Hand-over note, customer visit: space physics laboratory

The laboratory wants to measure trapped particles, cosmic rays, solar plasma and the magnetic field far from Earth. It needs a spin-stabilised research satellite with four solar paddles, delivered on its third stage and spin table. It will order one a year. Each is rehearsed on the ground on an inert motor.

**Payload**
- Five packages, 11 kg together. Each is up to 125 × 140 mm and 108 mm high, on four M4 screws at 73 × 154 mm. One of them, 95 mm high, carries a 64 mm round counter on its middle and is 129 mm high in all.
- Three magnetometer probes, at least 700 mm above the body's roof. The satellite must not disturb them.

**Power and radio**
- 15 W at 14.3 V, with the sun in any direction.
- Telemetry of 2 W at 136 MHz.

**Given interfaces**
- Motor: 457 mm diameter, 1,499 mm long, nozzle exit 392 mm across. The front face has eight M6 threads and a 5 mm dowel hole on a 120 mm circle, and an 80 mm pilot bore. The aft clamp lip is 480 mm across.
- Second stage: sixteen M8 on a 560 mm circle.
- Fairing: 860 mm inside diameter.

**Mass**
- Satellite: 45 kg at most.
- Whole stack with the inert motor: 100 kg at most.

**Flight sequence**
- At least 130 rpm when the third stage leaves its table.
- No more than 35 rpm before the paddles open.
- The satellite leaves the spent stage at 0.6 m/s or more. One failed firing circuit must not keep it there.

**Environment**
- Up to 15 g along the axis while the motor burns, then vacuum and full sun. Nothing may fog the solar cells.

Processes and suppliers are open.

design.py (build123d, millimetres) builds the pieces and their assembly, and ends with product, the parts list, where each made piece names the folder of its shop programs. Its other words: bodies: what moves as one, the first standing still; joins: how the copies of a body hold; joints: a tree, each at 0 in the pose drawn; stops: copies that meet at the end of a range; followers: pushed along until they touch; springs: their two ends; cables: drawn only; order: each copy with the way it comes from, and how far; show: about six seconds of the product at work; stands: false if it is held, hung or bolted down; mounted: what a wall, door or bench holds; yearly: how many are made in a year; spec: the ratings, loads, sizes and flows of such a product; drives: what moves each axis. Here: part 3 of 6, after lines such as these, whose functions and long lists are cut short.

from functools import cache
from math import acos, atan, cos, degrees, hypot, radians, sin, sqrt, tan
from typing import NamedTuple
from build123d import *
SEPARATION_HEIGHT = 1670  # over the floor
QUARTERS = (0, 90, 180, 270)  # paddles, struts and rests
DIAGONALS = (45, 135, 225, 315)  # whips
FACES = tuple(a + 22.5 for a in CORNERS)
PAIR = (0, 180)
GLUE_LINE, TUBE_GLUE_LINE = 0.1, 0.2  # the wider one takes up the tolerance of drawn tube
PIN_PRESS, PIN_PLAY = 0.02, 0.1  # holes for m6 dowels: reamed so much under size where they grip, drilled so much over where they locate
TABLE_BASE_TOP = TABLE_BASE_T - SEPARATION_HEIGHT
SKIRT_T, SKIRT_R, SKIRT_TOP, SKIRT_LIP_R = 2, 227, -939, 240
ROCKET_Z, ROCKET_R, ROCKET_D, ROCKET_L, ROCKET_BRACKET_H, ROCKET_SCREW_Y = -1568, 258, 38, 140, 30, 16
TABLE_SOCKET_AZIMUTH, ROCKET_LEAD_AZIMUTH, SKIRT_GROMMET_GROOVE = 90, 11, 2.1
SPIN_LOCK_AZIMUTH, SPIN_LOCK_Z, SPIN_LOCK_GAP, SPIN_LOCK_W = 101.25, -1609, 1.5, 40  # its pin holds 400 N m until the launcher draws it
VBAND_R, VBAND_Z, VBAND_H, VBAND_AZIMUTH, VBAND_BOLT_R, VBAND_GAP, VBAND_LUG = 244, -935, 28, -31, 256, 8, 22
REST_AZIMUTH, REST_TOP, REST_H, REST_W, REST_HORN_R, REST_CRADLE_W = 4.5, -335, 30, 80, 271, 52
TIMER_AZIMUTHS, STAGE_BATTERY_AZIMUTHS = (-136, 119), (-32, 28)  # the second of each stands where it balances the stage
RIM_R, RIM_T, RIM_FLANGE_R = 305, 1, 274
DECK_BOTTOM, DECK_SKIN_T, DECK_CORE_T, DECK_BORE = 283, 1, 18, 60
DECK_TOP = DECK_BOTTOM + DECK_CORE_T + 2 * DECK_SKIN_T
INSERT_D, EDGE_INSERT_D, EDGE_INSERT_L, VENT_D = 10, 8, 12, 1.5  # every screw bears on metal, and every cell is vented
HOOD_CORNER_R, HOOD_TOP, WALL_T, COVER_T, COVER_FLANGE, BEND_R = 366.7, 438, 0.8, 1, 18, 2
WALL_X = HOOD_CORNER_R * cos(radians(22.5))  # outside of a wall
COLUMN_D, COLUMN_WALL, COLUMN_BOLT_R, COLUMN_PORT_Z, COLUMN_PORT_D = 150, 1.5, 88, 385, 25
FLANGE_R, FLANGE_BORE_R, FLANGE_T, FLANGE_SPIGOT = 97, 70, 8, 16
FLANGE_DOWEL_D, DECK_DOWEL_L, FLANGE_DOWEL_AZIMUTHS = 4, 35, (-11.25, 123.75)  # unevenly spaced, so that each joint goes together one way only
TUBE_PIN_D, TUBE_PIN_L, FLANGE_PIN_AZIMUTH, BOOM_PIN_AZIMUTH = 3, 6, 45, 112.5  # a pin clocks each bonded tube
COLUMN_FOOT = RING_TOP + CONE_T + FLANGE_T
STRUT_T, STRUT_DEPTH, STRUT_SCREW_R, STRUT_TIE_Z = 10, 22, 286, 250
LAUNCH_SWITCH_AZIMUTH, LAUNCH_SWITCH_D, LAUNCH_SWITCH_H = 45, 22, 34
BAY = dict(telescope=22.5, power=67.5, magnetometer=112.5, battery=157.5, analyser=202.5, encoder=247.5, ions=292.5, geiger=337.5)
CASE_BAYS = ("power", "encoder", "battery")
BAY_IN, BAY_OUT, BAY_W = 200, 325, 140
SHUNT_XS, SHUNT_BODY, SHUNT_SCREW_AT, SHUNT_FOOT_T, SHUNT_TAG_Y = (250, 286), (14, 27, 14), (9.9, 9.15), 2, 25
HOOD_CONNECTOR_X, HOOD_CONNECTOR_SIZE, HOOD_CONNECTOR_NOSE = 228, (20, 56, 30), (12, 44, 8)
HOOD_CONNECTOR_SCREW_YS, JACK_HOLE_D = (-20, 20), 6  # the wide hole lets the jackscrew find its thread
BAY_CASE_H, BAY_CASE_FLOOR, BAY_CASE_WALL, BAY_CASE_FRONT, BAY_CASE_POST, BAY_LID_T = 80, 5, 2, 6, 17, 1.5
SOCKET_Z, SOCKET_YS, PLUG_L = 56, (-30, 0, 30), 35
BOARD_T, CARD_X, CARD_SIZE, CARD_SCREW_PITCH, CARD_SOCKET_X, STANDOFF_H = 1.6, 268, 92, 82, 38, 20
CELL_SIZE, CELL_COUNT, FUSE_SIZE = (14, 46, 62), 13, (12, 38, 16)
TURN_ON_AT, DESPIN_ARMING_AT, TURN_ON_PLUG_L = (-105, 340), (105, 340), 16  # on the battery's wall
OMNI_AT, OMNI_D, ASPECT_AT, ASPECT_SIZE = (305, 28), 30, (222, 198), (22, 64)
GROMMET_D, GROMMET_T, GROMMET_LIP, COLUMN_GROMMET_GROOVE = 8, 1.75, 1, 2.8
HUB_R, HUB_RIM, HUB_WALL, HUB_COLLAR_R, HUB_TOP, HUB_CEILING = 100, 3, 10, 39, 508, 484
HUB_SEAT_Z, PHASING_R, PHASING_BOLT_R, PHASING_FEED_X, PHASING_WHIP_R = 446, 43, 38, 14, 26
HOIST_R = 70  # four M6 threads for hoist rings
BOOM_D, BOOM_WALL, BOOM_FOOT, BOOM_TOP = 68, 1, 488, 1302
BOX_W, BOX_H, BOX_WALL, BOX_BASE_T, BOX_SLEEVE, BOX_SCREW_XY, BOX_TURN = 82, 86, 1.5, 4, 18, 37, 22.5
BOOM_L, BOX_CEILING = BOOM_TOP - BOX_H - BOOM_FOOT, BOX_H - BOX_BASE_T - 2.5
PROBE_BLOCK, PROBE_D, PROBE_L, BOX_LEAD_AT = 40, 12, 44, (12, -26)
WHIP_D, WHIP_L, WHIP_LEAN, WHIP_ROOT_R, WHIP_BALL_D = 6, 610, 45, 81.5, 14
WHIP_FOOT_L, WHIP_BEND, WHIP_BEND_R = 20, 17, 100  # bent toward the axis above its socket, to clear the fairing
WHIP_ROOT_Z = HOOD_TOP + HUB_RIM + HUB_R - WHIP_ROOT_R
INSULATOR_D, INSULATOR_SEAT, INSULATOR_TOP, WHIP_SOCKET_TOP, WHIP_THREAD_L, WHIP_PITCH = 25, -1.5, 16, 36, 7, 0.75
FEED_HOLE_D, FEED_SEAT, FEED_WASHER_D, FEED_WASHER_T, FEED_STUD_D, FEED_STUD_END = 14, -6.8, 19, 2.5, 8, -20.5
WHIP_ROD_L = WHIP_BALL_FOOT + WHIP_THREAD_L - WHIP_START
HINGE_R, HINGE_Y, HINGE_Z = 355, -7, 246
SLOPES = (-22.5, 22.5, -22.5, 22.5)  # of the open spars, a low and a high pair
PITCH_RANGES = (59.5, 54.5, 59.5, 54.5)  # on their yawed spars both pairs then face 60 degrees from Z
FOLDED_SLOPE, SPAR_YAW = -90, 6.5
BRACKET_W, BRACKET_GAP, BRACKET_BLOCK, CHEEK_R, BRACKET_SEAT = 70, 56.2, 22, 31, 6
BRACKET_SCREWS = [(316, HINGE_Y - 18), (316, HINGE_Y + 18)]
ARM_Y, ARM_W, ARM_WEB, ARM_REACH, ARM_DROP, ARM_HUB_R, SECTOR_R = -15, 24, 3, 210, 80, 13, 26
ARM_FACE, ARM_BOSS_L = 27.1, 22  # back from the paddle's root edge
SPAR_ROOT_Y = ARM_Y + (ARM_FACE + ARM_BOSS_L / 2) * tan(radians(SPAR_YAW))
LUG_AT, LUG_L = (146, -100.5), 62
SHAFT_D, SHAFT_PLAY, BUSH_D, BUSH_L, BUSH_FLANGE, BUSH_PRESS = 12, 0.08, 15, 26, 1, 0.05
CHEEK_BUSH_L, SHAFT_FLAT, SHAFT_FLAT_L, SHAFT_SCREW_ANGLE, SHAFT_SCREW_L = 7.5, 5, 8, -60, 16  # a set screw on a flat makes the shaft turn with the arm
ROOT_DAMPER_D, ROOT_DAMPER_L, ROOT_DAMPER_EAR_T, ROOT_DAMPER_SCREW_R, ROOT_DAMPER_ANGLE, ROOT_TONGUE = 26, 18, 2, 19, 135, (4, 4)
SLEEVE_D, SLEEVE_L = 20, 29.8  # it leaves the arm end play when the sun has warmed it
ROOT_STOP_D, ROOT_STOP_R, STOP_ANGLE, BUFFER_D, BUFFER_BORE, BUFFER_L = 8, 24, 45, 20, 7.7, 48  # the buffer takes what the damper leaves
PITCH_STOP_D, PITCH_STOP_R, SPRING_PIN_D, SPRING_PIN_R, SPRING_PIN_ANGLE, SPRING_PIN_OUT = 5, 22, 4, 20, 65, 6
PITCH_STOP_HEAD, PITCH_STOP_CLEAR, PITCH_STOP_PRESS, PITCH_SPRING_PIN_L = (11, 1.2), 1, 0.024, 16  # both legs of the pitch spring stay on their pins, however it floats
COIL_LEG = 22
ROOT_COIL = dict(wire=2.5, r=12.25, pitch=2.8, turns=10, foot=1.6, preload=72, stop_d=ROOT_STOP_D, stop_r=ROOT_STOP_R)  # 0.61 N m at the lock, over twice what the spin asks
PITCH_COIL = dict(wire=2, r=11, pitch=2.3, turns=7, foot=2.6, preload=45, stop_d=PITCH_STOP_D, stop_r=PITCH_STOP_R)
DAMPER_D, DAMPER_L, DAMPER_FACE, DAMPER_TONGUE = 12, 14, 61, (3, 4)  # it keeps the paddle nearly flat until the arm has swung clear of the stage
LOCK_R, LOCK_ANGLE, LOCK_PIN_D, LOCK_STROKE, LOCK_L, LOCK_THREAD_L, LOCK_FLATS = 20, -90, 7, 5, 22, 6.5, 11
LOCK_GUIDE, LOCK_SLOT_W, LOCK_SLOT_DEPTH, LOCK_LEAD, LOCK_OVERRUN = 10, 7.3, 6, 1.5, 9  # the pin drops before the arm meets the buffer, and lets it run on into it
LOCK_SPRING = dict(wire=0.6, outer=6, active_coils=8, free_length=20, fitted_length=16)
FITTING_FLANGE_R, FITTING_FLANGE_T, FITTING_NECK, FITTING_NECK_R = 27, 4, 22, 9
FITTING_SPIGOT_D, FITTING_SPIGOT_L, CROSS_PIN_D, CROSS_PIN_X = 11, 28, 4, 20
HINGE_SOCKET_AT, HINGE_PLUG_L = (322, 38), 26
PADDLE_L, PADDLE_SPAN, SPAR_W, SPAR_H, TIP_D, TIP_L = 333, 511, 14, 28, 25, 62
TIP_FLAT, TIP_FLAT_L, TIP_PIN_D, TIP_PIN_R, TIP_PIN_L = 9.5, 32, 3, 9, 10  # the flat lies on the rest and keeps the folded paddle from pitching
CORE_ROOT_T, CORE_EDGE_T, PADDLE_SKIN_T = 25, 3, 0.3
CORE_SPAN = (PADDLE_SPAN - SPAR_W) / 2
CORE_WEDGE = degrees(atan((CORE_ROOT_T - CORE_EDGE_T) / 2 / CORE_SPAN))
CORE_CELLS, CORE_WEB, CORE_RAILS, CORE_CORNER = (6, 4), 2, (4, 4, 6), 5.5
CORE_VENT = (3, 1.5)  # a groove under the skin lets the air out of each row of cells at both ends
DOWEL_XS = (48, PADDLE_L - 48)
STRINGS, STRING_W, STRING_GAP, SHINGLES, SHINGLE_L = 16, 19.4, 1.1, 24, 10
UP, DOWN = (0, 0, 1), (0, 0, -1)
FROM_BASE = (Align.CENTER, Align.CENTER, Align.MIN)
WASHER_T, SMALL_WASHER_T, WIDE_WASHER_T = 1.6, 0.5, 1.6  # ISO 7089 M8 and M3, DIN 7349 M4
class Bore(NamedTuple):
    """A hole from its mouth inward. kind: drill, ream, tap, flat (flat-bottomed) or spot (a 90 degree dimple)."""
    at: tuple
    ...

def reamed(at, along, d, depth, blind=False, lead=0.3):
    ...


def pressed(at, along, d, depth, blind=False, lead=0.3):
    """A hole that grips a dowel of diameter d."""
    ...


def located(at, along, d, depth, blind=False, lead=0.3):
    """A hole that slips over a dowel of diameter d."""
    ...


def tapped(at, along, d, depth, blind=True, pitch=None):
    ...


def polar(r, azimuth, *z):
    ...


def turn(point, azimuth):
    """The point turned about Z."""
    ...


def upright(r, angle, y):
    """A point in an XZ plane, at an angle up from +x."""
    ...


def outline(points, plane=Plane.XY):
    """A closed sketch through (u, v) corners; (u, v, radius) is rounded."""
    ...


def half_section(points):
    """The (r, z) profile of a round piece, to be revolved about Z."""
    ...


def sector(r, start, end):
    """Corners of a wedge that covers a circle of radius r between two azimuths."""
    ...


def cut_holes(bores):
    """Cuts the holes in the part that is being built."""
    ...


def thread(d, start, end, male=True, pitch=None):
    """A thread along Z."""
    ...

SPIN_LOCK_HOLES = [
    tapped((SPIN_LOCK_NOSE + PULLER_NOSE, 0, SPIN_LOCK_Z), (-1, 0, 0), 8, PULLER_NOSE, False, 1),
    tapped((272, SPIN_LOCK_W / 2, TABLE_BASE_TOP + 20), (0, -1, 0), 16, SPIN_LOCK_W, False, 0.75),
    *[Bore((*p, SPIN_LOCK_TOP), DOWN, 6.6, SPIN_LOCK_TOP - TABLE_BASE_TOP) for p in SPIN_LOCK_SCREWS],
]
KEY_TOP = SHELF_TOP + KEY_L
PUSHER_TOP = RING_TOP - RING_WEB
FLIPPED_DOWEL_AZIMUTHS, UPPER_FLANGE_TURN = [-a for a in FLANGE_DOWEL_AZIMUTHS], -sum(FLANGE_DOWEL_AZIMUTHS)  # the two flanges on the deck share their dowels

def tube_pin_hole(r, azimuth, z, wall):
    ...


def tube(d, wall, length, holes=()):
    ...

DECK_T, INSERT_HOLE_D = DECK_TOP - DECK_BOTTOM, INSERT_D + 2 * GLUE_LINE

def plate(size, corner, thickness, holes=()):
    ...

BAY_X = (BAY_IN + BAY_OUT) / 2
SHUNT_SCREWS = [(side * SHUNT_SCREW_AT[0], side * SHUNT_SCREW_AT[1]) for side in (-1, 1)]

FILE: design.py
@cache
def make_hinge_socket():
    """Along Z from the deck's underside."""
    with BuildPart() as socket:
        revolve(half_section([(0, -DECK_T), (INSERT_D / 2, -DECK_T), (INSERT_D / 2, 0), (6, 0), (6, 2), (4, 2), (4, 9), (3, 9), (3, 3), (0, 3)]), Axis.Z)
        with Locations((3.5, 0, 8)):
            Box(2, 1.2, 2, mode=Mode.SUBTRACT)
    return socket.part


@cache
def make_hinge_plug():
    with BuildPart() as plug:
        revolve(half_section([(4, 2), (5.5, 2), (5.5, 13), (5, 13), (5, HINGE_PLUG_L), (0, HINGE_PLUG_L), (0, 9), (4, 9)]), Axis.Z)
    return plug.part


HOOD_CONNECTOR_H = HOOD_TOP - COVER_T - DECK_TOP - BAY_CASE_H - BAY_LID_T  # from a bay's lid to the roof
HOOD_SOCKET_FLOOR = HOOD_CONNECTOR_SIZE[2] - HOOD_CONNECTOR_NOSE[2] - 0.5
HOOD_SOCKET_HOLES = [*[tapped((0, y, 0), UP, 3, 8) for y in HOOD_CONNECTOR_SCREW_YS], tapped((0, 0, HOOD_SOCKET_FLOOR), DOWN, 4, 11)]
HOOD_PLUG_HOLES = [*[tapped((0, y, HOOD_CONNECTOR_H), DOWN, 3, 8) for y in HOOD_CONNECTOR_SCREW_YS], Bore((0, 0, HOOD_CONNECTOR_H), DOWN, JACK_HOLE_D, HOOD_CONNECTOR_H - HOOD_SOCKET_FLOOR)]


@cache
def make_hood_socket():
    """It is screwed to a lid, with a funnel at its mouth and the jackscrew's thread in its middle; its insert floats by 1.5 mm."""
    width, length, _ = HOOD_CONNECTOR_NOSE
    with BuildPart() as socket:
        Box(*HOOD_CONNECTOR_SIZE, align=FROM_BASE)
        with Locations((0, 0, HOOD_SOCKET_FLOOR)):
            Box(width, length, HOOD_CONNECTOR_SIZE[2], align=FROM_BASE, mode=Mode.SUBTRACT)
        chamfer(socket.faces().sort_by(Axis.Z)[-1].inner_wires()[0].edges(), 2.5)
        cut_holes(HOOD_SOCKET_HOLES)
    return socket.part


@cache
def make_hood_plug():
    """It is screwed under the roof. From outside, the jackscrew draws it the last 6 mm onto the socket's face, and so ties the roof to the case."""
    width, length, depth = HOOD_CONNECTOR_NOSE
    shoulder = HOOD_CONNECTOR_SIZE[2]
    with BuildPart() as plug:
        with Locations((0, 0, shoulder)):
            Box(*HOOD_CONNECTOR_SIZE[:2], HOOD_CONNECTOR_H - shoulder, align=FROM_BASE)
        with Locations((0, 0, shoulder - depth)):
            Box(width - 0.2, length - 0.2, depth, align=FROM_BASE)
        cut_holes(HOOD_PLUG_HOLES)
    return plug.part

@cache
def make_shunt_resistor():
    """Wire-wound in an aluminium housing, with a foot at two opposite corners."""
    with BuildPart() as resistor:
        Box(*SHUNT_BODY, align=FROM_BASE)
        with Locations(*SHUNT_SCREWS):
            Box(8, 8, SHUNT_FOOT_T, align=FROM_BASE)
        with Locations((0, 0, SHUNT_BODY[2] / 2)):
            Cylinder(1, 2 * SHUNT_TAG_Y, rotation=(90, 0, 0))
        cut_holes([Bore((*p, 0), UP, 3.2, SHUNT_FOOT_T) for p in SHUNT_SCREWS])
    return resistor.part


LAUNCH_SWITCH_HOLES = [tapped((0, 0, 0), UP, 5, 11)]


@cache
def make_launch_switch():
    with BuildPart() as switch:
        Cylinder(LAUNCH_SWITCH_D / 2, LAUNCH_SWITCH_H, align=FROM_BASE)
        cut_holes(LAUNCH_SWITCH_HOLES)
    return switch.part


CELL_POST_Y, CELL_POST_H = 14, 6


def with_posts(size):
    """A sealed case with two solder posts."""
    with BuildPart() as case:
        Box(*size, align=FROM_BASE)
        with Locations((0, -CELL_POST_Y, size[2]), (0, CELL_POST_Y, size[2])):
            Cylinder(2.5, CELL_POST_H, align=FROM_BASE)
    return case.part


@cache
def make_cell():
    return with_posts(CELL_SIZE)


@cache
def make_battery_fuse():
    return with_posts(FUSE_SIZE)


@cache
def make_test_cells(width, length):
    """Groups of ten cells under glass of different thickness."""
    groups = length // 26
    with BuildPart() as patch:
        Box(width, length, 2, align=FROM_BASE)
        with Locations((0, 0, 2)), GridLocations(0, length / groups, 1, groups):
            Box(width - 4, 22, 1.5, align=FROM_BASE)
    return patch.part


@cache
def make_omni_counter():
    with BuildPart() as counter:
        revolve(half_section([(0, -36), (OMNI_D / 2, -36), (OMNI_D / 2, 0), (27, 0), (27, 2), (13, 2), (13, 9, 5), (0, 9)]), Axis.Z)
    return counter.part


@cache
def make_aspect_sensor():
    with BuildPart() as sensor:
        with BuildSketch():
            RectangleRounded(*ASPECT_SIZE, 2)
        extrude(amount=-30)
        Box(ASPECT_SIZE[0] + 10, ASPECT_SIZE[1] + 10, 2, align=FROM_BASE)
        with Locations((0, 0, 2)):
            Box(3, ASPECT_SIZE[1] - 10, 8, mode=Mode.SUBTRACT)
    return sensor.part


@cache
def make_separation_switch():
    """Along Z from the ring's web, with its plunger pressed in; let out, it is still inside the ring."""
    reach = PUSHER_TOP - KEY_TOP
    with BuildPart() as switch:
        revolve(half_section([(0, -5.5), (2.5, -5.5), (2.5, 0), (7, 0), (7, reach - 6), (2.5, reach - 6), (2.5, reach, 1), (0, reach)]), Axis.Z)
    return switch.part


# ---------------------------------------------------------------- boom and whips

HUB_CONE = HOOD_TOP + HUB_RIM + HUB_R  # r + z on the outside
HUB_BORE_R, BOOM_SEAT_R = 82, BOOM_D / 2 + TUBE_GLUE_LINE
HUB_PROFILE = [
    (HUB_BORE_R, HOOD_TOP), (HUB_R, HOOD_TOP), (HUB_R, HOOD_TOP + HUB_RIM), (HUB_COLLAR_R, HUB_CONE - HUB_COLLAR_R), (HUB_COLLAR_R, HUB_TOP),
    (BOOM_SEAT_R + 1, HUB_TOP), (BOOM_SEAT_R, HUB_TOP - 1), (BOOM_SEAT_R, BOOM_FOOT), (BOOM_SEAT_R - 3, BOOM_FOOT), (BOOM_SEAT_R - 3, HUB_CEILING),
    (HUB_CONE - HUB_WALL - HUB_CEILING, HUB_CEILING), (HUB_BORE_R, HUB_CONE - HUB_WALL - HUB_BORE_R)]
WHIP_WAY = upright(1, 90 - WHIP_LEAN, 0)
HUB_WHIP_HOLES = {a: [
    Bore(polar(WHIP_ROOT_R, a, WHIP_ROOT_Z), turn(tuple(-Vector(WHIP_WAY)), a), INSULATOR_D + 1, -INSULATOR_SEAT, "flat", True),
    Bore(polar(WHIP_ROOT_R, a, WHIP_ROOT_Z), turn(tuple(-Vector(WHIP_WAY)), a), FEED_HOLE_D, 9),
    Bore(turn(tuple(Vector(WHIP_ROOT_R, 0, WHIP_ROOT_Z) + Vector(WHIP_WAY) * (FEED_SEAT - 4)), a), turn(WHIP_WAY, a), FEED_WASHER_D + 1, 4, "flat", True),
] for a in DIAGONALS}
HUB_HOLES = [
    *[Bore(polar(COLUMN_BOLT_R, a, HUB_CONE - COLUMN_BOLT_R + 5), DOWN, 10, HUB_CONE - COLUMN_BOLT_R + 5 - HUB_SEAT_Z, "flat", True) for a in FACES],
    *[Bore(polar(COLUMN_BOLT_R, a, HOOD_TOP), UP, 5.5, HUB_SEAT_Z - HOOD_TOP) for a in FACES],
    *[tapped(polar(PHASING_BOLT_R, a, HUB_CEILING), UP, 3, 7) for a in QUARTERS],
]

HUB_PIN_IN, BOX_PIN_IN = 16.5, 9  # from the ends of the boom
HUB_JIG_HOLES = [
    tube_pin_hole(HUB_COLLAR_R, BOOM_PIN_AZIMUTH, BOOM_FOOT + HUB_PIN_IN, HUB_COLLAR_R - BOOM_SEAT_R),
    *[located(polar(COLUMN_BOLT_R, a, HOOD_TOP), UP, FLANGE_DOWEL_D, 6, True) for a in FLIPPED_DOWEL_AZIMUTHS],
    *[tapped(polar(HOIST_R, a, HUB_CONE - HOIST_R), turn(upright(-1, 45, 0), a), 6, HUB_WALL / sqrt(2) + 0.1, False) for a in QUARTERS],
]
BOOM_HOLES = [tube_pin_hole(BOOM_D / 2, BOOM_PIN_AZIMUTH, z, BOOM_WALL) for z in (HUB_PIN_IN, BOOM_L - BOX_PIN_IN)]


@cache
def make_antenna_hub():
    with BuildPart() as hub:
        revolve(half_section(HUB_PROFILE), Axis.Z)
        cut_holes(HUB_HOLES + HUB_JIG_HOLES)
        for holes in HUB_WHIP_HOLES.values():
            cut_holes(holes)
    return hub.part


@cache
def make_boom():
    return tube(BOOM_D, BOOM_WALL, BOOM_L, BOOM_HOLES)


BOX_SCREWS = [(x * BOX_SCREW_XY, y * BOX_SCREW_XY) for x in (-1, 1) for y in (-1, 1)]
PROBE_BLOCK_SCREWS = [(-12, 12), (12, -12)]
BOX_BASE_HOLES = [*[Bore((*p, BOX_BASE_T), DOWN, 3.4, BOX_BASE_T) for p in BOX_SCREWS + PROBE_BLOCK_SCREWS], Bore((*BOX_LEAD_AT, BOX_BASE_T), DOWN, GROMMET_D, BOX_BASE_T)]
BOX_HOLES = [tapped((*p, 0), UP, 3, 8) for p in BOX_SCREWS]
BOX_SLEEVE_T = 2
BOX_PIN_HOLE = tube_pin_hole(BOOM_SEAT_R + BOX_SLEEVE_T, BOOM_PIN_AZIMUTH - BOX_TURN, -BOX_PIN_IN, BOX_SLEEVE_T)


@cache
def make_box_base():
    with BuildPart() as base:
        with BuildSketch():
            RectangleRounded(BOX_W, BOX_W, 2)
        extrude(amount=BOX_BASE_T)
        with BuildSketch():
            Circle(BOOM_SEAT_R + BOX_SLEEVE_T)
            Circle(BOOM_SEAT_R, mode=Mode.SUBTRACT)
        extrude(amount=-BOX_SLEEVE)
        cut_holes([*BOX_BASE_HOLES, BOX_PIN_HOLE])
    return base.part


@cache
def make_sensor_box():
    with BuildPart() as box:
        with BuildSketch():
            RectangleRounded(BOX_W, BOX_W, 2)
        extrude(amount=BOX_H - BOX_BASE_T)
        with BuildSketch():
            RectangleRounded(BOX_W - 2 * BOX_WALL, BOX_W - 2 * BOX_WALL, 16)
        extrude(amount=BOX_CEILING, mode=Mode.SUBTRACT)
        cut_holes(BOX_HOLES)
    return box.part


PROBE_SEATS = [  # square to each other
    reamed((-PROBE_BLOCK / 2, -9, 30), (1, 0, 0), PROBE_D, PROBE_BLOCK),
    reamed((-2, -PROBE_BLOCK / 2, 14), (0, 1, 0), PROBE_D, PROBE_BLOCK),
    reamed((12, 10, PROBE_BLOCK), DOWN, PROBE_D, PROBE_BLOCK),
]
PROBE_BLOCK_HOLES = PROBE_SEATS + [tapped((*p, 0), UP, 3, 8) for p in PROBE_BLOCK_SCREWS]


@cache
def make_probe_block():
    return plate((PROBE_BLOCK, PROBE_BLOCK), 1, PROBE_BLOCK, PROBE_BLOCK_HOLES)


@cache
def make_probe():
    with BuildPart() as probe:
        revolve(half_section([(0, -4), (7.5, -4), (7.5, 0), (PROBE_D / 2 - 0.04, 0), (PROBE_D / 2 - 0.04, PROBE_L - 6), (0, PROBE_L - 6)]), Axis.Z)
    return probe.part


# The whip's pieces lie along Z from the hub's cone; the socket's nut clamps the hub's wall between insulator and washer
FEED_BORE_R, FEED_SPIGOT_R, FEED_NUT_Z = FEED_STUD_D / 2 + 0.05, FEED_HOLE_D / 2 - 0.05, FEED_SEAT - FEED_WASHER_T
INSULATOR_PROFILE = [(FEED_BORE_R, FEED_SEAT + 0.5), (FEED_SPIGOT_R - 0.5, FEED_SEAT + 0.5), (FEED_SPIGOT_R, FEED_SEAT + 1), (FEED_SPIGOT_R, INSULATOR_SEAT),
                     (INSULATOR_D / 2, INSULATOR_SEAT), (INSULATOR_D / 2, 5), (7, INSULATOR_TOP), (FEED_BORE_R, INSULATOR_TOP)]
WHIP_WASHER_PROFILE = [(FEED_BORE_R, FEED_NUT_Z), (FEED_WASHER_D / 2, FEED_NUT_Z), (FEED_WASHER_D / 2, FEED_SEAT), (FEED_BORE_R, FEED_SEAT)]
WHIP_SOCKET_PROFILE = [(0, FEED_STUD_END - 4), (1.5, FEED_STUD_END - 4), (1.5, FEED_STUD_END), (3.2, FEED_STUD_END), (4, FEED_STUD_END + 0.8), (4, FEED_SEAT), (3.1, FEED_SEAT),
                       (3.1, FEED_SEAT + 2), (4, FEED_SEAT + 2), (4, INSULATOR_TOP), (5.5, INSULATOR_TOP), (5.5, WHIP_SOCKET_TOP - 1), (4.5, WHIP_SOCKET_TOP), (0, WHIP_SOCKET_TOP)]
WHIP_SOCKET_FLATS, WHIP_SOCKET_FLATS_L = 10, 8
WHIP_SOCKET_HOLES = [tapped((0, 0, WHIP_SOCKET_TOP), DOWN, WHIP_D, WHIP_THREAD_L + 2, pitch=WHIP_PITCH)]
WHIP_BALL_HOLES = [tapped((0, 0, 0), UP, WHIP_D, WHIP_THREAD_L + 0.5, pitch=WHIP_PITCH)]
# The rod's bend, toward +x, and its far end, from the rod's foot
WHIP_BENT = [(WHIP_BEND_R * (1 - cos(radians(a))), 0, WHIP_FOOT_L + WHIP_BEND_R * sin(radians(a))) for a in (0, WHIP_BEND / 2, WHIP_BEND)]
WHIP_TIP_WAY = upright(1, 90 - WHIP_BEND, 0)
WHIP_TIP = tuple(Vector(WHIP_BENT[-1]) + Vector(WHIP_TIP_WAY) * (WHIP_ROD_L - WHIP_FOOT_L - radians(WHIP_BEND) * WHIP_BEND_R))
WHIP_BALL_SEAT = tuple(Vector(WHIP_TIP) - Vector(WHIP_TIP_WAY) * WHIP_THREAD_L)


@cache
def make_whip_insulator():
    with BuildPart() as insulator:
        revolve(half_section(INSULATOR_PROFILE), Axis.Z)
    return insulator.part


@cache
def make_whip_washer():
    with BuildPart() as washer:
        revolve(half_section(WHIP_WASHER_PROFILE), Axis.Z)
    return washer.part


@cache
def make_whip_socket():
    with BuildPart() as socket:
        revolve(half_section(WHIP_SOCKET_PROFILE), Axis.Z)
        cut_flats(WHIP_SOCKET_FLATS, WHIP_SOCKET_TOP - WHIP_SOCKET_FLATS_L, WHIP_SOCKET_FLATS_L)
        cut_holes(WHIP_SOCKET_HOLES)
    return socket.part


@cache
def make_whip():
    with BuildPart() as whip:
        for edge in (Edge.make_line((0, 0, 0), WHIP_BENT[0]), Edge.make_three_point_arc(*WHIP_BENT), Edge.make_line(WHIP_BENT[-1], WHIP_TIP)):
            with BuildSketch(Plane(edge @ 0, z_dir=edge % 0)):
                Circle(WHIP_D / 2)
            sweep(path=edge)
    return whip.part


WHIP_BALL_CENTRE, WHIP_NECK_R = 7.5, 4.5


@cache
def make_whip_ball():
    """A ball on a short neck."""
    with BuildPart() as ball:
        with Locations((0, 0, WHIP_BALL_CENTRE)):
            Sphere(WHIP_BALL_D / 2)
        Cylinder(WHIP_NECK_R, 4, align=FROM_BASE)
        cut_holes(WHIP_BALL_HOLES)
    return ball.part


# ---------------------------------------------------------------- paddle hinges: from the root axis

BRACKET_BACK, BRACKET_TOP = RIM_R - HINGE_R, DECK_BOTTOM - HINGE_Z
BRACKET_PIVOT_HOLES = [
    reamed((0, -BRACKET_W / 2, 0), (0, 1, 0), BUSH_D, BRACKET_W, lead=0.5),
    *[pressed(upright(ROOT_STOP_R, STOP_ANGLE + slope, -BRACKET_W / 2), (0, 1, 0), ROOT_STOP_D, BRACKET_W) for slope in SLOPES[:2]],
    *[tapped(upright(LOCK_R, LOCK_ANGLE + slope, -BRACKET_W / 2), (0, 1, 0), 10, (BRACKET_W - BRACKET_GAP) / 2, False, 1) for slope in SLOPES[:2]],
]
BRACKET_DAMPER_HOLES = [tapped(upright(ROOT_DAMPER_SCREW_R, ROOT_DAMPER_ANGLE + a, BRACKET_W / 2), (0, -1, 0), 3, (BRACKET_W - BRACKET_GAP) / 2, False) for a in PAIR]
BRACKET_HOLES = [
    *BRACKET_PIVOT_HOLES, *BRACKET_DAMPER_HOLES,
    *[tapped((x - HINGE_R, y - HINGE_Y, BRACKET_TOP), DOWN, 5, 11) for x, y in BRACKET_SCREWS],
    Bore((BRACKET_BACK + BRACKET_SEAT, -HINGE_Y, STRUT_TIE_Z - HINGE_Z), (-1, 0, 0), 5.5, BRACKET_SEAT),
]


@cache
def make_hinge_bracket():
    """A clevis with two sets of stop and lock holes, for the low and for the high pair."""
    front = BRACKET_BACK + BRACKET_BLOCK
    with BuildPart() as bracket:
        with BuildSketch(Plane.XZ):
            Circle(CHEEK_R)
            add(outline([(BRACKET_BACK, -22), (front, -22, 12), polar(CHEEK_R, -118), (0, CHEEK_R), (front + 12, CHEEK_R, 10), (front, BRACKET_TOP), (BRACKET_BACK, BRACKET_TOP)]))
        extrude(amount=BRACKET_W / 2, both=True)
        with Locations((front, 0, 0)):
            Box(3 * CHEEK_R, BRACKET_GAP, 3 * CHEEK_R, align=(Align.MIN, Align.CENTER, Align.CENTER), mode=Mode.SUBTRACT)
        with BuildSketch(Plane.YZ.offset(BRACKET_BACK + BRACKET_SEAT)):
            RectangleRounded(38, 36, 9.5)
        extrude(amount=BRACKET_BLOCK, mode=Mode.SUBTRACT)
        cut_holes(BRACKET_HOLES)
    return bracket.part


ARM_OPEN_Y, ARM_BACK_Y = ARM_Y - ARM_W / 2, ARM_Y + ARM_W / 2
SPAR_ROOT = Pos(ARM_REACH, SPAR_ROOT_Y, -ARM_DROP) * Rot(0, 0, SPAR_YAW)  # on the arm
SPAR_WAY = polar(1, SPAR_YAW, 0)
LUG_WAY = upright(1, -90 - SLOPES[0], 0)  # plumb on the low pair
PITCH_PIN_DEPTH = 10
ARM_ANVIL = ROOT_STOP_R * sin(radians(STOP_ANGLE)) - BUFFER_D / 2  # the face that meets the buffer


def on_spar(x, z=0):
    return tuple((SPAR_ROOT * Pos(x, 0, z)).position)


ARM_SIDE_HOLES = [
    reamed((0, ARM_OPEN_Y, 0), (0, 1, 0), SHAFT_D, ARM_W, lead=0.5),
    *[Bore(upright(LOCK_R, LOCK_ANGLE + side * (SLOPES[1] - SLOPES[0]), ARM_OPEN_Y), (0, 1, 0), 3, 1.5, "spot", True) for side in (-1, 1)],  # the switch's ball drops in
    pressed(upright(SPRING_PIN_R, STOP_ANGLE - SPRING_PIN_ANGLE, ARM_BACK_Y), (0, -1, 0), SPRING_PIN_D, 7, True),
]
ARM_END_HOLES = [
    reamed(on_spar(-ARM_FACE), tuple(-Vector(SPAR_WAY)), BUSH_D, ARM_BOSS_L + 1.5, lead=0.5),
    pressed(on_spar(-ARM_FACE, PITCH_STOP_R), tuple(-Vector(SPAR_WAY)), PITCH_STOP_D, PITCH_PIN_DEPTH, True),
]
DAMPER_SEAT = reamed(on_spar(1 - DAMPER_FACE), tuple(-Vector(SPAR_WAY)), DAMPER_D, DAMPER_L + 1, True, lead=0)
DAMPER_SCREW_AT, DAMPER_SCREW_L = -DAMPER_FACE - DAMPER_L / 2, 8
ARM_JIG_HOLES = [
    tapped((LUG_AT[0], ARM_Y, LUG_AT[1]), tuple(-Vector(LUG_WAY)), 5, 7.5),
    tapped(tuple((SPAR_ROOT * Pos(DAMPER_SCREW_AT, 15.8, 0)).position), polar(1, SPAR_YAW - 90, 0), 4, 15.8 - DAMPER_D / 2 + 0.4, False),
    tapped(upright(SECTOR_R, SHAFT_SCREW_ANGLE, ARM_Y), upright(-1, SHAFT_SCREW_ANGLE, 0), 5, SECTOR_R - SHAFT_D / 2 + 0.4, False),
]


def lock_slot():
    with BuildSketch(Plane.XZ.offset(-ARM_OPEN_Y)) as slot:
        SlotArc(Edge.make_circle(LOCK_R, start_angle=LOCK_ANGLE - LOCK_OVERRUN, end_angle=LOCK_ANGLE + LOCK_LEAD), LOCK_SLOT_W)
    return slot.sketch


@cache
def make_arm():
    """A cranked channel with a sector for the lock at its root and seats for the spar and its damper at its end."""
    end, window, damper = ARM_REACH - ARM_FACE + 3, ARM_REACH - ARM_FACE - ARM_BOSS_L, ARM_REACH - DAMPER_FACE + 0.5
    lug_seat = [(LUG_AT[0] + u, LUG_AT[1] + v) for u, v in (polar(side * 7, -SLOPES[0]) for side in (1, -1))]
    with BuildPart() as arm:
        with BuildSketch(Plane.XZ.offset(-ARM_BACK_Y)) as side:
            Circle(SECTOR_R)
            add(outline(sector(SECTOR_R, -150, 0)), mode=Mode.INTERSECT)
            Circle(ARM_HUB_R)
            add(outline([(0, 0), (0, ARM_ANVIL), (26, ARM_ANVIL, 20), (44, 19, 12), (150, -66, 10), (168, -66, 5.5), (168, -51, 3), (end, -51), (end, -94), (158, -94, 8),
                         *lug_seat, (136, -92.5, 8), (33, -10, 6), (20, -10)]))
            for root in (polar(ARM_HUB_R, -150), (sqrt(SECTOR_R ** 2 - 100), -10), (sqrt(ARM_HUB_R ** 2 - ARM_ANVIL ** 2), ARM_ANVIL)):
                fillet(side.vertices().sort_by_distance((*root, 0))[0], 5.2)
        extrude(amount=ARM_W)
        for hollow in ([(43, 13, 4), (139, -62, 4), (124, -78, 4), (32, -3, 4)], [(damper, -70, 3.2), (window, -70, 3.2), (window, -90, 3.2), (damper, -90, 3.2)]):  # channel; window for the clip
            extrude(outline(hollow, Plane.XZ.offset(ARM_WEB - ARM_BACK_Y)), ARM_W, mode=Mode.SUBTRACT)
        extrude(lock_slot(), LOCK_SLOT_DEPTH, dir=(0, 1, 0), mode=Mode.SUBTRACT)
        split(bisect_by=Plane(on_spar(-ARM_FACE), z_dir=SPAR_WAY), keep=Keep.BOTTOM)
        cut_holes([*ARM_SIDE_HOLES, *ARM_END_HOLES, DAMPER_SEAT, *ARM_JIG_HOLES])
    return arm.part


LUG_PROFILE = [(0, -6.5), (2, -6.5), (2.5, -6), (2.5, -1.3), (1.9, -1.3), (1.9, 0), (4, 0), (4, LUG_L - 7), (10, LUG_L - 7), (11, LUG_L - 6), (11, LUG_L - 1), (10, LUG_L), (0, LUG_L)]


@cache
def make_arm_lug():
    with BuildPart() as lug:
        revolve(half_section(LUG_PROFILE), Axis.Z)
    return lug.part


def bush_profile(length):
    seat_r, end = (BUSH_D + BUSH_PRESS) / 2, length - BUSH_FLANGE
    return [(SHAFT_D / 2 + 0.3, -BUSH_FLANGE), (9, -BUSH_FLANGE), (9, 0), (seat_r, 0), (seat_r, end - 1), (BUSH_D / 2 - 0.3, end), (SHAFT_D / 2, end), (SHAFT_D / 2, 0.3 - BUSH_FLANGE)]


BUSH_PROFILE, CHEEK_BUSH_PROFILE = bush_profile(BUSH_L), bush_profile(CHEEK_BUSH_L)


@cache
def make_bush():
    with BuildPart() as bush:
        revolve(half_section(BUSH_PROFILE), Axis.Z)
    return bush.part


@cache
def make_cheek_bush():
    with BuildPart() as bush:
        revolve(half_section(CHEEK_BUSH_PROFILE), Axis.Z)
    return bush.part


JOURNAL_R = (SHAFT_D - SHAFT_PLAY) / 2
SHAFT_FLATS, SHAFT_HEAD_GAP, SHAFT_END, SHAFT_FLAT_Z = 13, 0.3, BRACKET_W + ROOT_TONGUE[1] - 1, BRACKET_W / 2 + ARM_Y
SHAFT_PROFILE = [(0, -4), (7.5, -4), (8, -3.5), (8, -SHAFT_HEAD_GAP), (JOURNAL_R, -SHAFT_HEAD_GAP), (JOURNAL_R, SHAFT_END - 0.8), (JOURNAL_R - 0.5, SHAFT_END), (0, SHAFT_END)]


def cut_flats(across, start, length):
    """Two spanner flats on the round part that is being built."""
    with Locations(*[(0, side * (across / 2 + 5), start) for side in (-1, 1)]):
        Box(30, 10, length, align=FROM_BASE, mode=Mode.SUBTRACT)


@cache
def make_hinge_shaft():
    with BuildPart() as shaft:
        revolve(half_section(SHAFT_PROFILE), Axis.Z)
        cut_flats(SHAFT_FLATS, -4, 4)
        with Locations((SHAFT_FLAT, 0, SHAFT_FLAT_Z)):
            Box(SHAFT_D, SHAFT_D, SHAFT_FLAT_L, align=(Align.MIN, Align.CENTER, Align.CENTER), mode=Mode.SUBTRACT)
        with Locations((0, 0, SHAFT_END)):
            Box(2 * SHAFT_D, ROOT_TONGUE[0], 2 * ROOT_TONGUE[1], mode=Mode.SUBTRACT)
    return shaft.part


ROOT_DAMPER_HOLES = [Bore(polar(ROOT_DAMPER_SCREW_R, a, ROOT_DAMPER_EAR_T), DOWN, 3.4, ROOT_DAMPER_EAR_T) for a in PAIR]


@cache
def make_root_damper(rotor):
    """Along Z from the cheek's outside; the rotor's tongue lies in the slot of the hinge shaft."""
    face, back = SHAFT_END - BRACKET_W + 0.4, ROOT_DAMPER_L - 3
    with BuildPart() as damper:
        if rotor:
            revolve(half_section([(0, face), (6.95, face), (6.95, back), (0, back)]), Axis.Z)
            with Locations((0, 0, face - ROOT_TONGUE[1])):
                Box(10.5, ROOT_TONGUE[0] - 0.06, ROOT_TONGUE[1], align=FROM_BASE)
        else:
            revolve(half_section([(0, 0), (ROOT_DAMPER_D / 2, 0), (ROOT_DAMPER_D / 2, ROOT_DAMPER_L - 1, 2), (5, ROOT_DAMPER_L - 1), (5, ROOT_DAMPER_L), (0, ROOT_DAMPER_L)]), Axis.Z)
            with BuildSketch():
                SlotCenterToCenter(2 * ROOT_DAMPER_SCREW_R, 9)
            extrude(amount=ROOT_DAMPER_EAR_T)
            cut_holes([*ROOT_DAMPER_HOLES, Bore((0, 0, 0), UP, 14, back, blind=True)])
    return damper.part


@cache
def make_stop_buffer():
    return tube(BUFFER_D, (BUFFER_D - BUFFER_BORE) / 2, BUFFER_L)


SLEEVE_BORE, SLEEVE_ROOM = SHAFT_D + 0.2, BRACKET_GAP / 2 - BUSH_FLANGE - ARM_BACK_Y
SLEEVE_PROFILE = [(SLEEVE_BORE / 2, 0), (SLEEVE_D / 2, 0), (SLEEVE_D / 2, SLEEVE_L), (SLEEVE_BORE / 2, SLEEVE_L)]


@cache
def make_spring_sleeve():
    with BuildPart() as sleeve:
        revolve(half_section(SLEEVE_PROFILE), Axis.Z)
    return sleeve.part


def coil_angles(wire, r, turns, stop_d, stop_r, **_):
    """Where the coil starts, and how far it wraps, with one leg on the spring pin and one on the stop pin."""
    start = SPRING_PIN_ANGLE - degrees(acos((r + (wire + SPRING_PIN_D) / 2) / SPRING_PIN_R))
    return start, 360 * turns + start - degrees(acos((r + (wire + stop_d) / 2) / stop_r))


def coil_path(sizes):
    """Centre line of a torsion spring: a leg, a left-hand coil, a leg."""
    start, wrap = coil_angles(**sizes)
    coil = Rot(0, 0, start) * Edge.make_helix(sizes["pitch"], sizes["pitch"] * wrap / 360, sizes["r"], (0, 0, sizes["foot"]), lefthand=True)
    first_leg, second_leg = (Vector(polar(COIL_LEG, a - 90)) for a in (start, start - wrap))
    return [Edge.make_line(coil @ 0 - first_leg, coil @ 0), coil, Edge.make_line(coil @ 1, coil @ 1 + second_leg)]


def torsion_spring(sizes):
    """Along Z from the face of the moving part; its legs draw the spring pin toward the stop pin on +x."""
    with BuildPart() as spring:
        for edge in coil_path(sizes):
            with BuildSketch(Plane(edge @ 0, z_dir=((edge % 0).X, (edge % 0).Y, 0))):
                Circle(sizes["wire"] / 2)
            sweep(path=edge, is_frenet=edge.geom_type != GeomType.LINE)
    return spring.part


@cache
def make_hinge_spring():
    return torsion_spring(ROOT_COIL)


@cache
def make_pitch_spring():
    return torsion_spring(PITCH_COIL)


# The lock lies along Z from the cheek's outside
LOCK_COLLAR_TOP = LOCK_GUIDE - LOCK_THREAD_L
LOCK_SEAT = LOCK_COLLAR_TOP + LOCK_SPRING["fitted_length"]
LOCK_HOUSING_PROFILE = [(3.5, -LOCK_THREAD_L), (4.5, -LOCK_THREAD_L), (5, 0.5 - LOCK_THREAD_L), (5, -1.6), (4.35, -1.6), (4.35, 0), (6.5, 0), (6.5, LOCK_L), (2, LOCK_L),
                        (2, LOCK_SEAT), (3.1, LOCK_SEAT), (3.1, LOCK_COLLAR_TOP + LOCK_STROKE), (3.5, LOCK_COLLAR_TOP + LOCK_STROKE)]
LOCK_NOSE, LOCK_PIN_R = -LOCK_THREAD_L - 6, LOCK_PIN_D / 2 - 0.025
LOCK_PIN_PROFILE = [(0, LOCK_NOSE), (LOCK_PIN_R - 0.5, LOCK_NOSE), (LOCK_PIN_R, LOCK_NOSE + 0.5), (LOCK_PIN_R, LOCK_COLLAR_TOP), (2.35, LOCK_COLLAR_TOP), (1.95, LOCK_COLLAR_TOP + 0.4),
                    (1.95, LOCK_L), (1.15, LOCK_L), (1.15, LOCK_L + 1.3), (1.5, LOCK_L + 1.3), (1.5, LOCK_L + 5.6), (1.1, LOCK_L + 6), (0, LOCK_L + 6)]
KNOB_PROFILE = [(1.5, 0), (4, 0), (4, 3), (6.5, 3), (6.5, 7), (5.5, 8), (1.5, 8)]


@cache
def make_lock_housing():
    with BuildPart() as housing:
        revolve(half_section(LOCK_HOUSING_PROFILE), Axis.Z)
        cut_flats(LOCK_FLATS, LOCK_L - 6, 6)
    return housing.part


@cache
def make_lock_pin():
    with BuildPart() as pin:
        revolve(half_section(LOCK_PIN_PROFILE), Axis.Z)
    return pin.part


@cache
def make_lock_knob():
    with BuildPart() as knob:
        revolve(half_section(KNOB_PROFILE), Axis.Z)
    return knob.part


HINGE_SWITCH_L = 14


@cache
def make_hinge_switch():
    reach = BRACKET_W / 2 + ARM_OPEN_Y
    with BuildPart() as switch:
        revolve(half_section([(0, -reach), (2, -reach, 1.5), (2, -LOCK_THREAD_L + 0.5), (5, -LOCK_THREAD_L + 0.5), (5, 0), (6, 0), (6, HINGE_SWITCH_L - 2), (3, HINGE_SWITCH_L), (0, HINGE_SWITCH_L)]), Axis.Z)
    return switch.part


# The spar fitting lies along Z from the outer face of its flange
CLIP_Z = FITTING_NECK - ARM_FACE - BUSH_L + BUSH_FLANGE - 0.1
FITTING_SPIGOT_R, FITTING_END = FITTING_SPIGOT_D / 2 - 0.015, FITTING_NECK - DAMPER_FACE + 1.5
FITTING_PROFILE = [
    (0, FITTING_END), (JOURNAL_R - 0.5, FITTING_END), (JOURNAL_R, FITTING_END + 0.5), (JOURNAL_R, CLIP_Z - 1.05), (4, CLIP_Z - 1.05), (4, CLIP_Z), (JOURNAL_R, CLIP_Z),  # groove for DIN 6799 8
    (JOURNAL_R, -FITTING_FLANGE_T), (FITTING_FLANGE_R, -FITTING_FLANGE_T), (FITTING_FLANGE_R, 0), (FITTING_NECK_R, 0), (FITTING_NECK_R, FITTING_NECK), (FITTING_SPIGOT_R, FITTING_NECK),
    (FITTING_SPIGOT_R, FITTING_NECK + FITTING_SPIGOT_L - 0.6), (FITTING_SPIGOT_R - 0.6, FITTING_NECK + FITTING_SPIGOT_L), (0, FITTING_NECK + FITTING_SPIGOT_L)]
FITTING_STOP_ANGLES = [side + pitch for side, pitch in zip(2 * PAIR, PITCH_RANGES)]  # from the cross hole to the stop pin, with the paddle pitched
FITTING_PIN_HOLES = [pressed(polar(SPRING_PIN_R, a + SPRING_PIN_ANGLE, -FITTING_FLANGE_T), UP, SPRING_PIN_D, FITTING_FLANGE_T) for a in FITTING_STOP_ANGLES[:2]]
FITTING_CROSS_HOLES = [pressed((FITTING_SPIGOT_D / 2, 0, FITTING_NECK + CROSS_PIN_X), (-1, 0, 0), CROSS_PIN_D, FITTING_SPIGOT_D, lead=0)]


def pitch_slots():
    """The long one is for the low pair, the short one for the high pair. The stop pin meets its ends with the paddle pitched and flat."""
    play = 0.15
    inset = degrees(play / PITCH_STOP_R)
    with BuildSketch(Plane.XY.offset(-FITTING_FLANGE_T)) as slots:
        for flat, pitched in zip(PAIR, FITTING_STOP_ANGLES):
            SlotArc(Edge.make_circle(PITCH_STOP_R, start_angle=flat + inset, end_angle=pitched - inset), PITCH_STOP_D + 2 * play)
    return slots.sketch


# The stop pin lies along Z from the paddle's root edge
PITCH_STOP_FOOT, PITCH_STOP_NECK, PITCH_STOP_SHANK_R = 0.1 - ARM_FACE - PITCH_PIN_DEPTH, -PITCH_STOP_CLEAR - PITCH_STOP_HEAD[1], (PITCH_STOP_D - PIN_PRESS + PITCH_STOP_PRESS) / 2
PITCH_STOP_PROFILE = [(0, PITCH_STOP_FOOT), (PITCH_STOP_SHANK_R - 0.3, PITCH_STOP_FOOT), (PITCH_STOP_SHANK_R, PITCH_STOP_FOOT + 0.8), (PITCH_STOP_SHANK_R, PITCH_STOP_NECK),
                      (PITCH_STOP_HEAD[0] / 2, PITCH_STOP_NECK), (PITCH_STOP_HEAD[0] / 2, -PITCH_STOP_CLEAR), (0, -PITCH_STOP_CLEAR)]


@cache
def make_pitch_stop_pin():
    """Its head keeps the spring's fixed leg."""
    with BuildPart() as pin:
        revolve(half_section(PITCH_STOP_PROFILE), Axis.Z)
    return pin.part


@cache
def make_spar_fitting():
    with BuildPart() as fitting:
        revolve(half_section(FITTING_PROFILE), Axis.Z)
        extrude(pitch_slots(), FITTING_FLANGE_T, dir=UP, mode=Mode.SUBTRACT)
        with Locations((0, 0, FITTING_END)):
            Box(2 * SHAFT_D, DAMPER_TONGUE[0], 2 * DAMPER_TONGUE[1], mode=Mode.SUBTRACT)
        cut_holes(FITTING_PIN_HOLES + FITTING_CROSS_HOLES)
    return fitting.part


@cache
def make_damper(rotor):
    """Along Z from the face of its case; the rotor's tongue lies in the slot of the spar fitting."""
    r = DAMPER_D / 2 - 0.04
    with BuildPart() as damper:
        if rotor:
            revolve(half_section([(0, -9), (3.95, -9), (3.95, 1.4), (0, 1.4)]), Axis.Z)
            with Locations((0, 0, 1.4)):
                Box(7, DAMPER_TONGUE[0] - 0.06, DAMPER_TONGUE[1], align=FROM_BASE)
        else:
            revolve(half_section([(0, -DAMPER_L), (r - 0.5, -DAMPER_L), (r, 0.5 - DAMPER_L), (r, 0), (4, 0), (4, -9), (0, -9)]), Axis.Z)
    return damper.part


# ---------------------------------------------------------------- paddles

SPAR_LIGHTENING_XS = [PADDLE_L / 2 + (k - 3.5) * 26 for k in range(8)]

SPAR_HOLES = [
    reamed((0, 0, 0), (1, 0, 0), FITTING_SPIGOT_D, FITTING_SPIGOT_L + 1, True),
    pressed((CROSS_PIN_X, 0, SPAR_H / 2), DOWN, CROSS_PIN_D, SPAR_H),
    pressed((PADDLE_L, 0, TIP_PIN_R), (-1, 0, 0), TIP_PIN_D, TIP_PIN_L / 2 + 1, True),
    tapped((PADDLE_L, 0, 0), (-1, 0, 0), 5, 14),
    *[pressed((x, SPAR_W / 2, 0), (0, -1, 0), 5, SPAR_W) for x in DOWEL_XS],
    *[Bore((x, SPAR_W / 2, 0), (0, -1, 0), 21, SPAR_W) for x in SPAR_LIGHTENING_XS],
]


@cache
def make_spar():
    with BuildPart() as spar:
        Box(PADDLE_L, SPAR_W, SPAR_H, align=(Align.MIN, Align.CENTER, Align.CENTER))
        cut_holes(SPAR_HOLES)
    return spar.part


TIP_SEAT, TIP_GROOVE_Z = 13, 24
TIP_PROFILE = [(2.75, 0), (TIP_D / 2, 0), (TIP_D / 2, TIP_GROOVE_Z), (TIP_D / 2 - 2, TIP_GROOVE_Z), (TIP_D / 2 - 2, TIP_GROOVE_Z + 4), (TIP_D / 2, TIP_GROOVE_Z + 4),  # for the cord
               (TIP_D / 2, TIP_L - 1.5), (TIP_D / 2 - 1.5, TIP_L), (5, TIP_L), (5, TIP_SEAT), (2.75, TIP_SEAT)]
TIP_HOLES = [Bore(polar(TIP_PIN_R, 180 + REST_AZIMUTH, 0), UP, TIP_PIN_D + 0.1, TIP_PIN_L / 2 + 1, blind=True)]  # its pin turns the flat toward the rest


@cache
def make_spar_tip():
    with BuildPart() as tip:
        revolve(half_section(TIP_PROFILE), Axis.Z)
        with Locations((TIP_FLAT, 0, TIP_L - TIP_FLAT_L)):
            Box(TIP_D, TIP_D, TIP_FLAT_L, align=(Align.MIN, Align.CENTER, Align.MIN), mode=Mode.SUBTRACT)
        cut_holes(TIP_HOLES)
    return tip.part


CORE_HOLES = [Bore((x, 0, 0), (0, 1, 0), 5.1, CORE_RAILS[1]) for x in DOWEL_XS]
CORE_PITCH = ((PADDLE_L - 2 * CORE_RAILS[0] + CORE_WEB) / CORE_CELLS[0], (CORE_SPAN - sum(CORE_RAILS[1:]) + CORE_WEB) / CORE_CELLS[1])
CORE_CELL_CENTRE = (PADDLE_L / 2, (CORE_RAILS[1] + CORE_SPAN - CORE_RAILS[2]) / 2)


def core_cells():
    with BuildSketch() as cells:
        with Locations(CORE_CELL_CENTRE), GridLocations(*CORE_PITCH, *CORE_CELLS):
            RectangleRounded(CORE_PITCH[0] - CORE_WEB, CORE_PITCH[1] - CORE_WEB, CORE_CORNER)
    return cells.sketch


CORE_FACE = Plane((PADDLE_L / 2, 0, CORE_ROOT_T / 2), (1, 0, 0), (0, sin(radians(CORE_WEDGE)), cos(radians(CORE_WEDGE))))


def core_vents():
    with BuildSketch(CORE_FACE) as vents:
        with Locations((0, CORE_CELL_CENTRE[1])), GridLocations(0, CORE_PITCH[1], 1, CORE_CELLS[1]):
            Rectangle(PADDLE_L + 6, CORE_VENT[0])
    return vents.sketch


@cache
def make_paddle_core():
    """One wedge of the diamond, from the spar's side."""
    with BuildPart() as core:
        extrude(outline([(0, -CORE_ROOT_T / 2), (CORE_SPAN, -CORE_EDGE_T / 2), (CORE_SPAN, CORE_EDGE_T / 2), (0, CORE_ROOT_T / 2)], Plane.YZ), PADDLE_L)
        extrude(core_cells(), CORE_ROOT_T, both=True, mode=Mode.SUBTRACT)
        extrude(core_vents(), CORE_VENT[1], both=True, mode=Mode.SUBTRACT)
        cut_holes(CORE_HOLES)
    return core.part


@cache
def make_paddle_skin():
    return plate((PADDLE_L, CORE_SPAN - 0.5), 1, PADDLE_SKIN_T)


@cache
def make_cell_field():
    """Sixteen strings of shingled cells under cover glass, between two bus strips."""
    length, width = SHINGLES * SHINGLE_L, STRINGS * (STRING_W + STRING_GAP) - STRING_GAP
    steps = [point for k in range(SHINGLES) for point in ((k * SHINGLE_L - length / 2, 0.9), ((k + 1) * SHINGLE_L - length / 2, 0.5))]
    with BuildPart() as field:
        extrude(outline([(-length / 2, 0), *steps, (length / 2, 0)], Plane.YZ), width / 2, both=True)
        with GridLocations(STRING_W + STRING_GAP, 0, STRINGS - 1, 1):
            Box(STRING_GAP, length - 3, 4, mode=Mode.SUBTRACT)
    return field.part


@cache
def make_paddle_terminal():
    return plate((22, 12), 2, 7)


# ---------------------------------------------------------------- standard parts

CAP_HEADS = {3: (5.5, 2.5), 4: (7, 3), 5: (8.5, 4), 6: (10, 5), 8: (13, 6)}  # ISO 4762: head, key
BUTTON_HEADS = {3: (5.7, 1.65, 2), 4: (7.6, 2.2, 2.5)}  # ISO 7380: head, height, key


@cache
def make_screw(standard, d, length):
    shank = [(0, -length), (0.4 * d, -length), (d / 2, 0.1 * d - length), (d / 2, 0)]
    if standard == "ISO4762":
        (head, key), height = CAP_HEADS[d], d
        profile = [*shank, (head / 2, 0), (head / 2, 0.9 * d), (0.45 * head, d), (0, d)]
    elif standard == "ISO7380":
        head, height, key = BUTTON_HEADS[d]
        profile = [*shank, (head / 2, 0), (head / 2, 0.15 * height), (0.45 * head, 0.45 * height), (0.24 * head, height), (0, height)]
    else:
        profile, height, key = [*shank, (0, 0)], 0, d / 2
    with BuildPart() as screw:
        revolve(half_section(profile), Axis.Z)
        with BuildSketch(Plane.XY.offset(height)):
            RegularPolygon(key / 2, 6, major_radius=False)
        extrude(amount=-0.4 * d, mode=Mode.SUBTRACT)
    return screw.part


LOCK_NUTS = {3: (5.5, 2.4, 5, 4), 8: (13, 6.8, 12.2, 9.2)}  # ISO 7040: across flats, height of the hexagon, collar, height


@cache
def make_nut(d):
    across, hexagon, collar, height = LOCK_NUTS[d]
    with BuildPart() as nut:
        with BuildSketch():
            RegularPolygon(across / 2, 6, major_radius=False)
            Circle(d / 2, mode=Mode.SUBTRACT)
        extrude(amount=hexagon)
        add(tube(collar, (collar - d) / 2, height))
    return nut.part


PLAIN_NUTS = {3: (5.5, 2.4), 4: (7, 3.2)}  # ISO 4032: across flats, height


@cache
def make_plain_nut(d):
    across, height = PLAIN_NUTS[d]
    with BuildPart() as nut:
        with BuildSketch():
            RegularPolygon(across / 2, 6, major_radius=False)
            Circle(d / 2, mode=Mode.SUBTRACT)
        extrude(amount=height)
    return nut.part


@cache
def make_washer():
    """ISO 7089 M8"""
    return tube(16, 3.8, WASHER_T)


@cache
def make_small_washer():
    """ISO 7089 M3"""
    return tube(7, 1.9, SMALL_WASHER_T)


@cache
def make_wide_washer():
    """DIN 7349 M4"""
    return tube(12, 3.85, WIDE_WASHER_T)


@cache
def make_dowel(d, length):
    with BuildPart() as dowel:
        Cylinder(d / 2, length, align=FROM_BASE)
        chamfer(dowel.edges().filter_by(GeomType.CIRCLE), 0.1 * d)
    return dowel.part


@cache
def make_clip():
    """DIN 6799 8, open toward +x"""
    with BuildPart() as clip:
        with BuildSketch():
            Circle(8)
            Circle(4, mode=Mode.SUBTRACT)
            with Locations((5, 0)):
                Rectangle(10, 6.6, mode=Mode.SUBTRACT)
        extrude(amount=1)
    return clip.part


@cache
def make_grommet(hole, wall):
    """From the underside of the wall."""
    bore, neck, lip = hole / 2 - GROMMET_T, hole / 2, hole / 2 + GROMMET_LIP
    with BuildPart() as grommet:
        revolve(half_section([(bore, -2), (neck - 0.5, -2), (neck + 0.5, 0), (neck, 0), (neck, wall), (lip, wall), (lip, wall + 1.5, 1), (bore, wall + 1.5)]), Axis.Z)
    return grommet.part


STANDOFF_THREADS = [thread(3, 0, -4.5), thread(3, STANDOFF_H, STANDOFF_H - 7, male=False)]


@cache
def make_standoff():
    with BuildPart() as standoff:
        with BuildSketch():
            RegularPolygon(2.75, 6, major_radius=False)
        extrude(amount=STANDOFF_H)
        with Locations((0, 0, -4.5)):
            Cylinder(1.5, 4.5, align=FROM_BASE)
        cut_holes([Bore((0, 0, STANDOFF_H), DOWN, 3, 7, blind=True)])
    return standoff.part


# ---------------------------------------------------------------- where each copy stands

def seat(at, z=UP, x=None):
    """A place whose Z points the given way."""
    return Plane(tuple(at), x_dir=x, z_dir=tuple(z)).location


def heads(frame, bores, lift=0.0):
    """Places of the screws that go into the holes, their heads so far before the mouths."""
    return [frame * seat(Vector(b.at) - Vector(b.along) * lift, -Vector(b.along)) for b in bores]


def around(azimuths, place=Location(), start=0.0):
    return [DATUM * Rot(0, 0, start + a) * place for a in azimuths]


def flush(frame, bore, length):
    """Place of a pin that is pressed into the hole as far as its mouth."""
    return frame * seat(Vector(bore.at) + Vector(bore.along) * length, -Vector(bore.along))


def on_wall(azimuth, y, z, out=0.0):
    return DATUM * Rot(0, 0, azimuth) * seat((WALL_X + out, y, z), (1, 0, 0), (0, 1, 0))


DATUM = Pos(0, 0, SEPARATION_HEIGHT)
FLIP = Rot(180, 0, 0)
SLEW = DATUM * Pos(0, 0, TABLE_BASE_TOP)
ROCKETS = around(DIAGONALS, Pos(0, 0, ROCKET_Z))
TABLE_SOCKET = DATUM * seat(polar(SKIRT_R + SKIRT_T, TABLE_SOCKET_AZIMUTH, ROCKET_Z), polar(1, TABLE_SOCKET_AZIMUTH, 0))
SPIN_LOCK = DATUM * Rot(0, 0, SPIN_LOCK_AZIMUTH)
SPIN_LOCK_PULLER, SPIN_LOCK_SOCKET = heads(SPIN_LOCK, SPIN_LOCK_HOLES[:2])
V_BANDS = around(PAIR, start=VBAND_AZIMUTH)
V_BOLTS = [band * seat((-VBAND_BOLT_R, 0, VBAND_Z), (0, 1, 0), (1, 0, 0)) for band in V_BANDS]
BANDS, CRADLES, STAGE_BATTERIES = around(PAIR), around(TIMER_AZIMUTHS), around(STAGE_BATTERY_AZIMUTHS)
BAYS = {name: DATUM * Rot(0, 0, a) * Pos(0, 0, DECK_TOP) for name, a in BAY.items()}
CASES = [BAYS[name] for name in CASE_BAYS]
CARDS = [BAYS[name] * Pos(CARD_X, 0, BAY_CASE_FLOOR + level * (STANDOFF_H + BOARD_T) - BOARD_T) for name, level in (("power", 1), ("encoder", 1), ("encoder", 2))]
CASE_SOCKETS = [case * seat((BAY_IN, y, SOCKET_Z), (-1, 0, 0)) for case in CASES for y in SOCKET_YS]
FIRING_SOCKET = CASE_SOCKETS.pop(5)  # the encoder's third
EXPERIMENTS = ("telescope", "magnetometer", "analyser", "ions", "geiger")
CELL_PITCH = CELL_SIZE[0] + 0.2
CELL_ROW = (CELL_COUNT + 1) // 2
*CELL_GRID, FUSE_AT = [(BAY_X + 2 + (k - CELL_ROW // 2) * CELL_PITCH, side * (CELL_SIZE[1] / 2 + 0.1)) for side in (-1, 1) for k in range(CELL_ROW)[::-side]]
TURN_ON, DESPIN_ARMING = (on_wall(BAY["battery"], *at) for at in (TURN_ON_AT, DESPIN_ARMING_AT))
HOOD_CONNECTORS = [case * Pos(HOOD_CONNECTOR_X, 0, BAY_CASE_H + BAY_LID_T) for case in CASES]
SHUNTS = [BAYS["power"] * Pos(x, 0, BAY_CASE_FLOOR) for x in SHUNT_XS]
DECK = DATUM * Pos(0, 0, DECK_BOTTOM)
LOWER_COLUMN, UPPER_COLUMN, BOOM = (DATUM * Pos(0, 0, z) for z in (COLUMN_FOOT, DECK_TOP + FLANGE_T, BOOM_FOOT))
MAST_SOCKET_R = sqrt((COLUMN_D / 2 - COLUMN_WALL) ** 2 - 9.5 ** 2)  # its hexagon bridges the column's bore
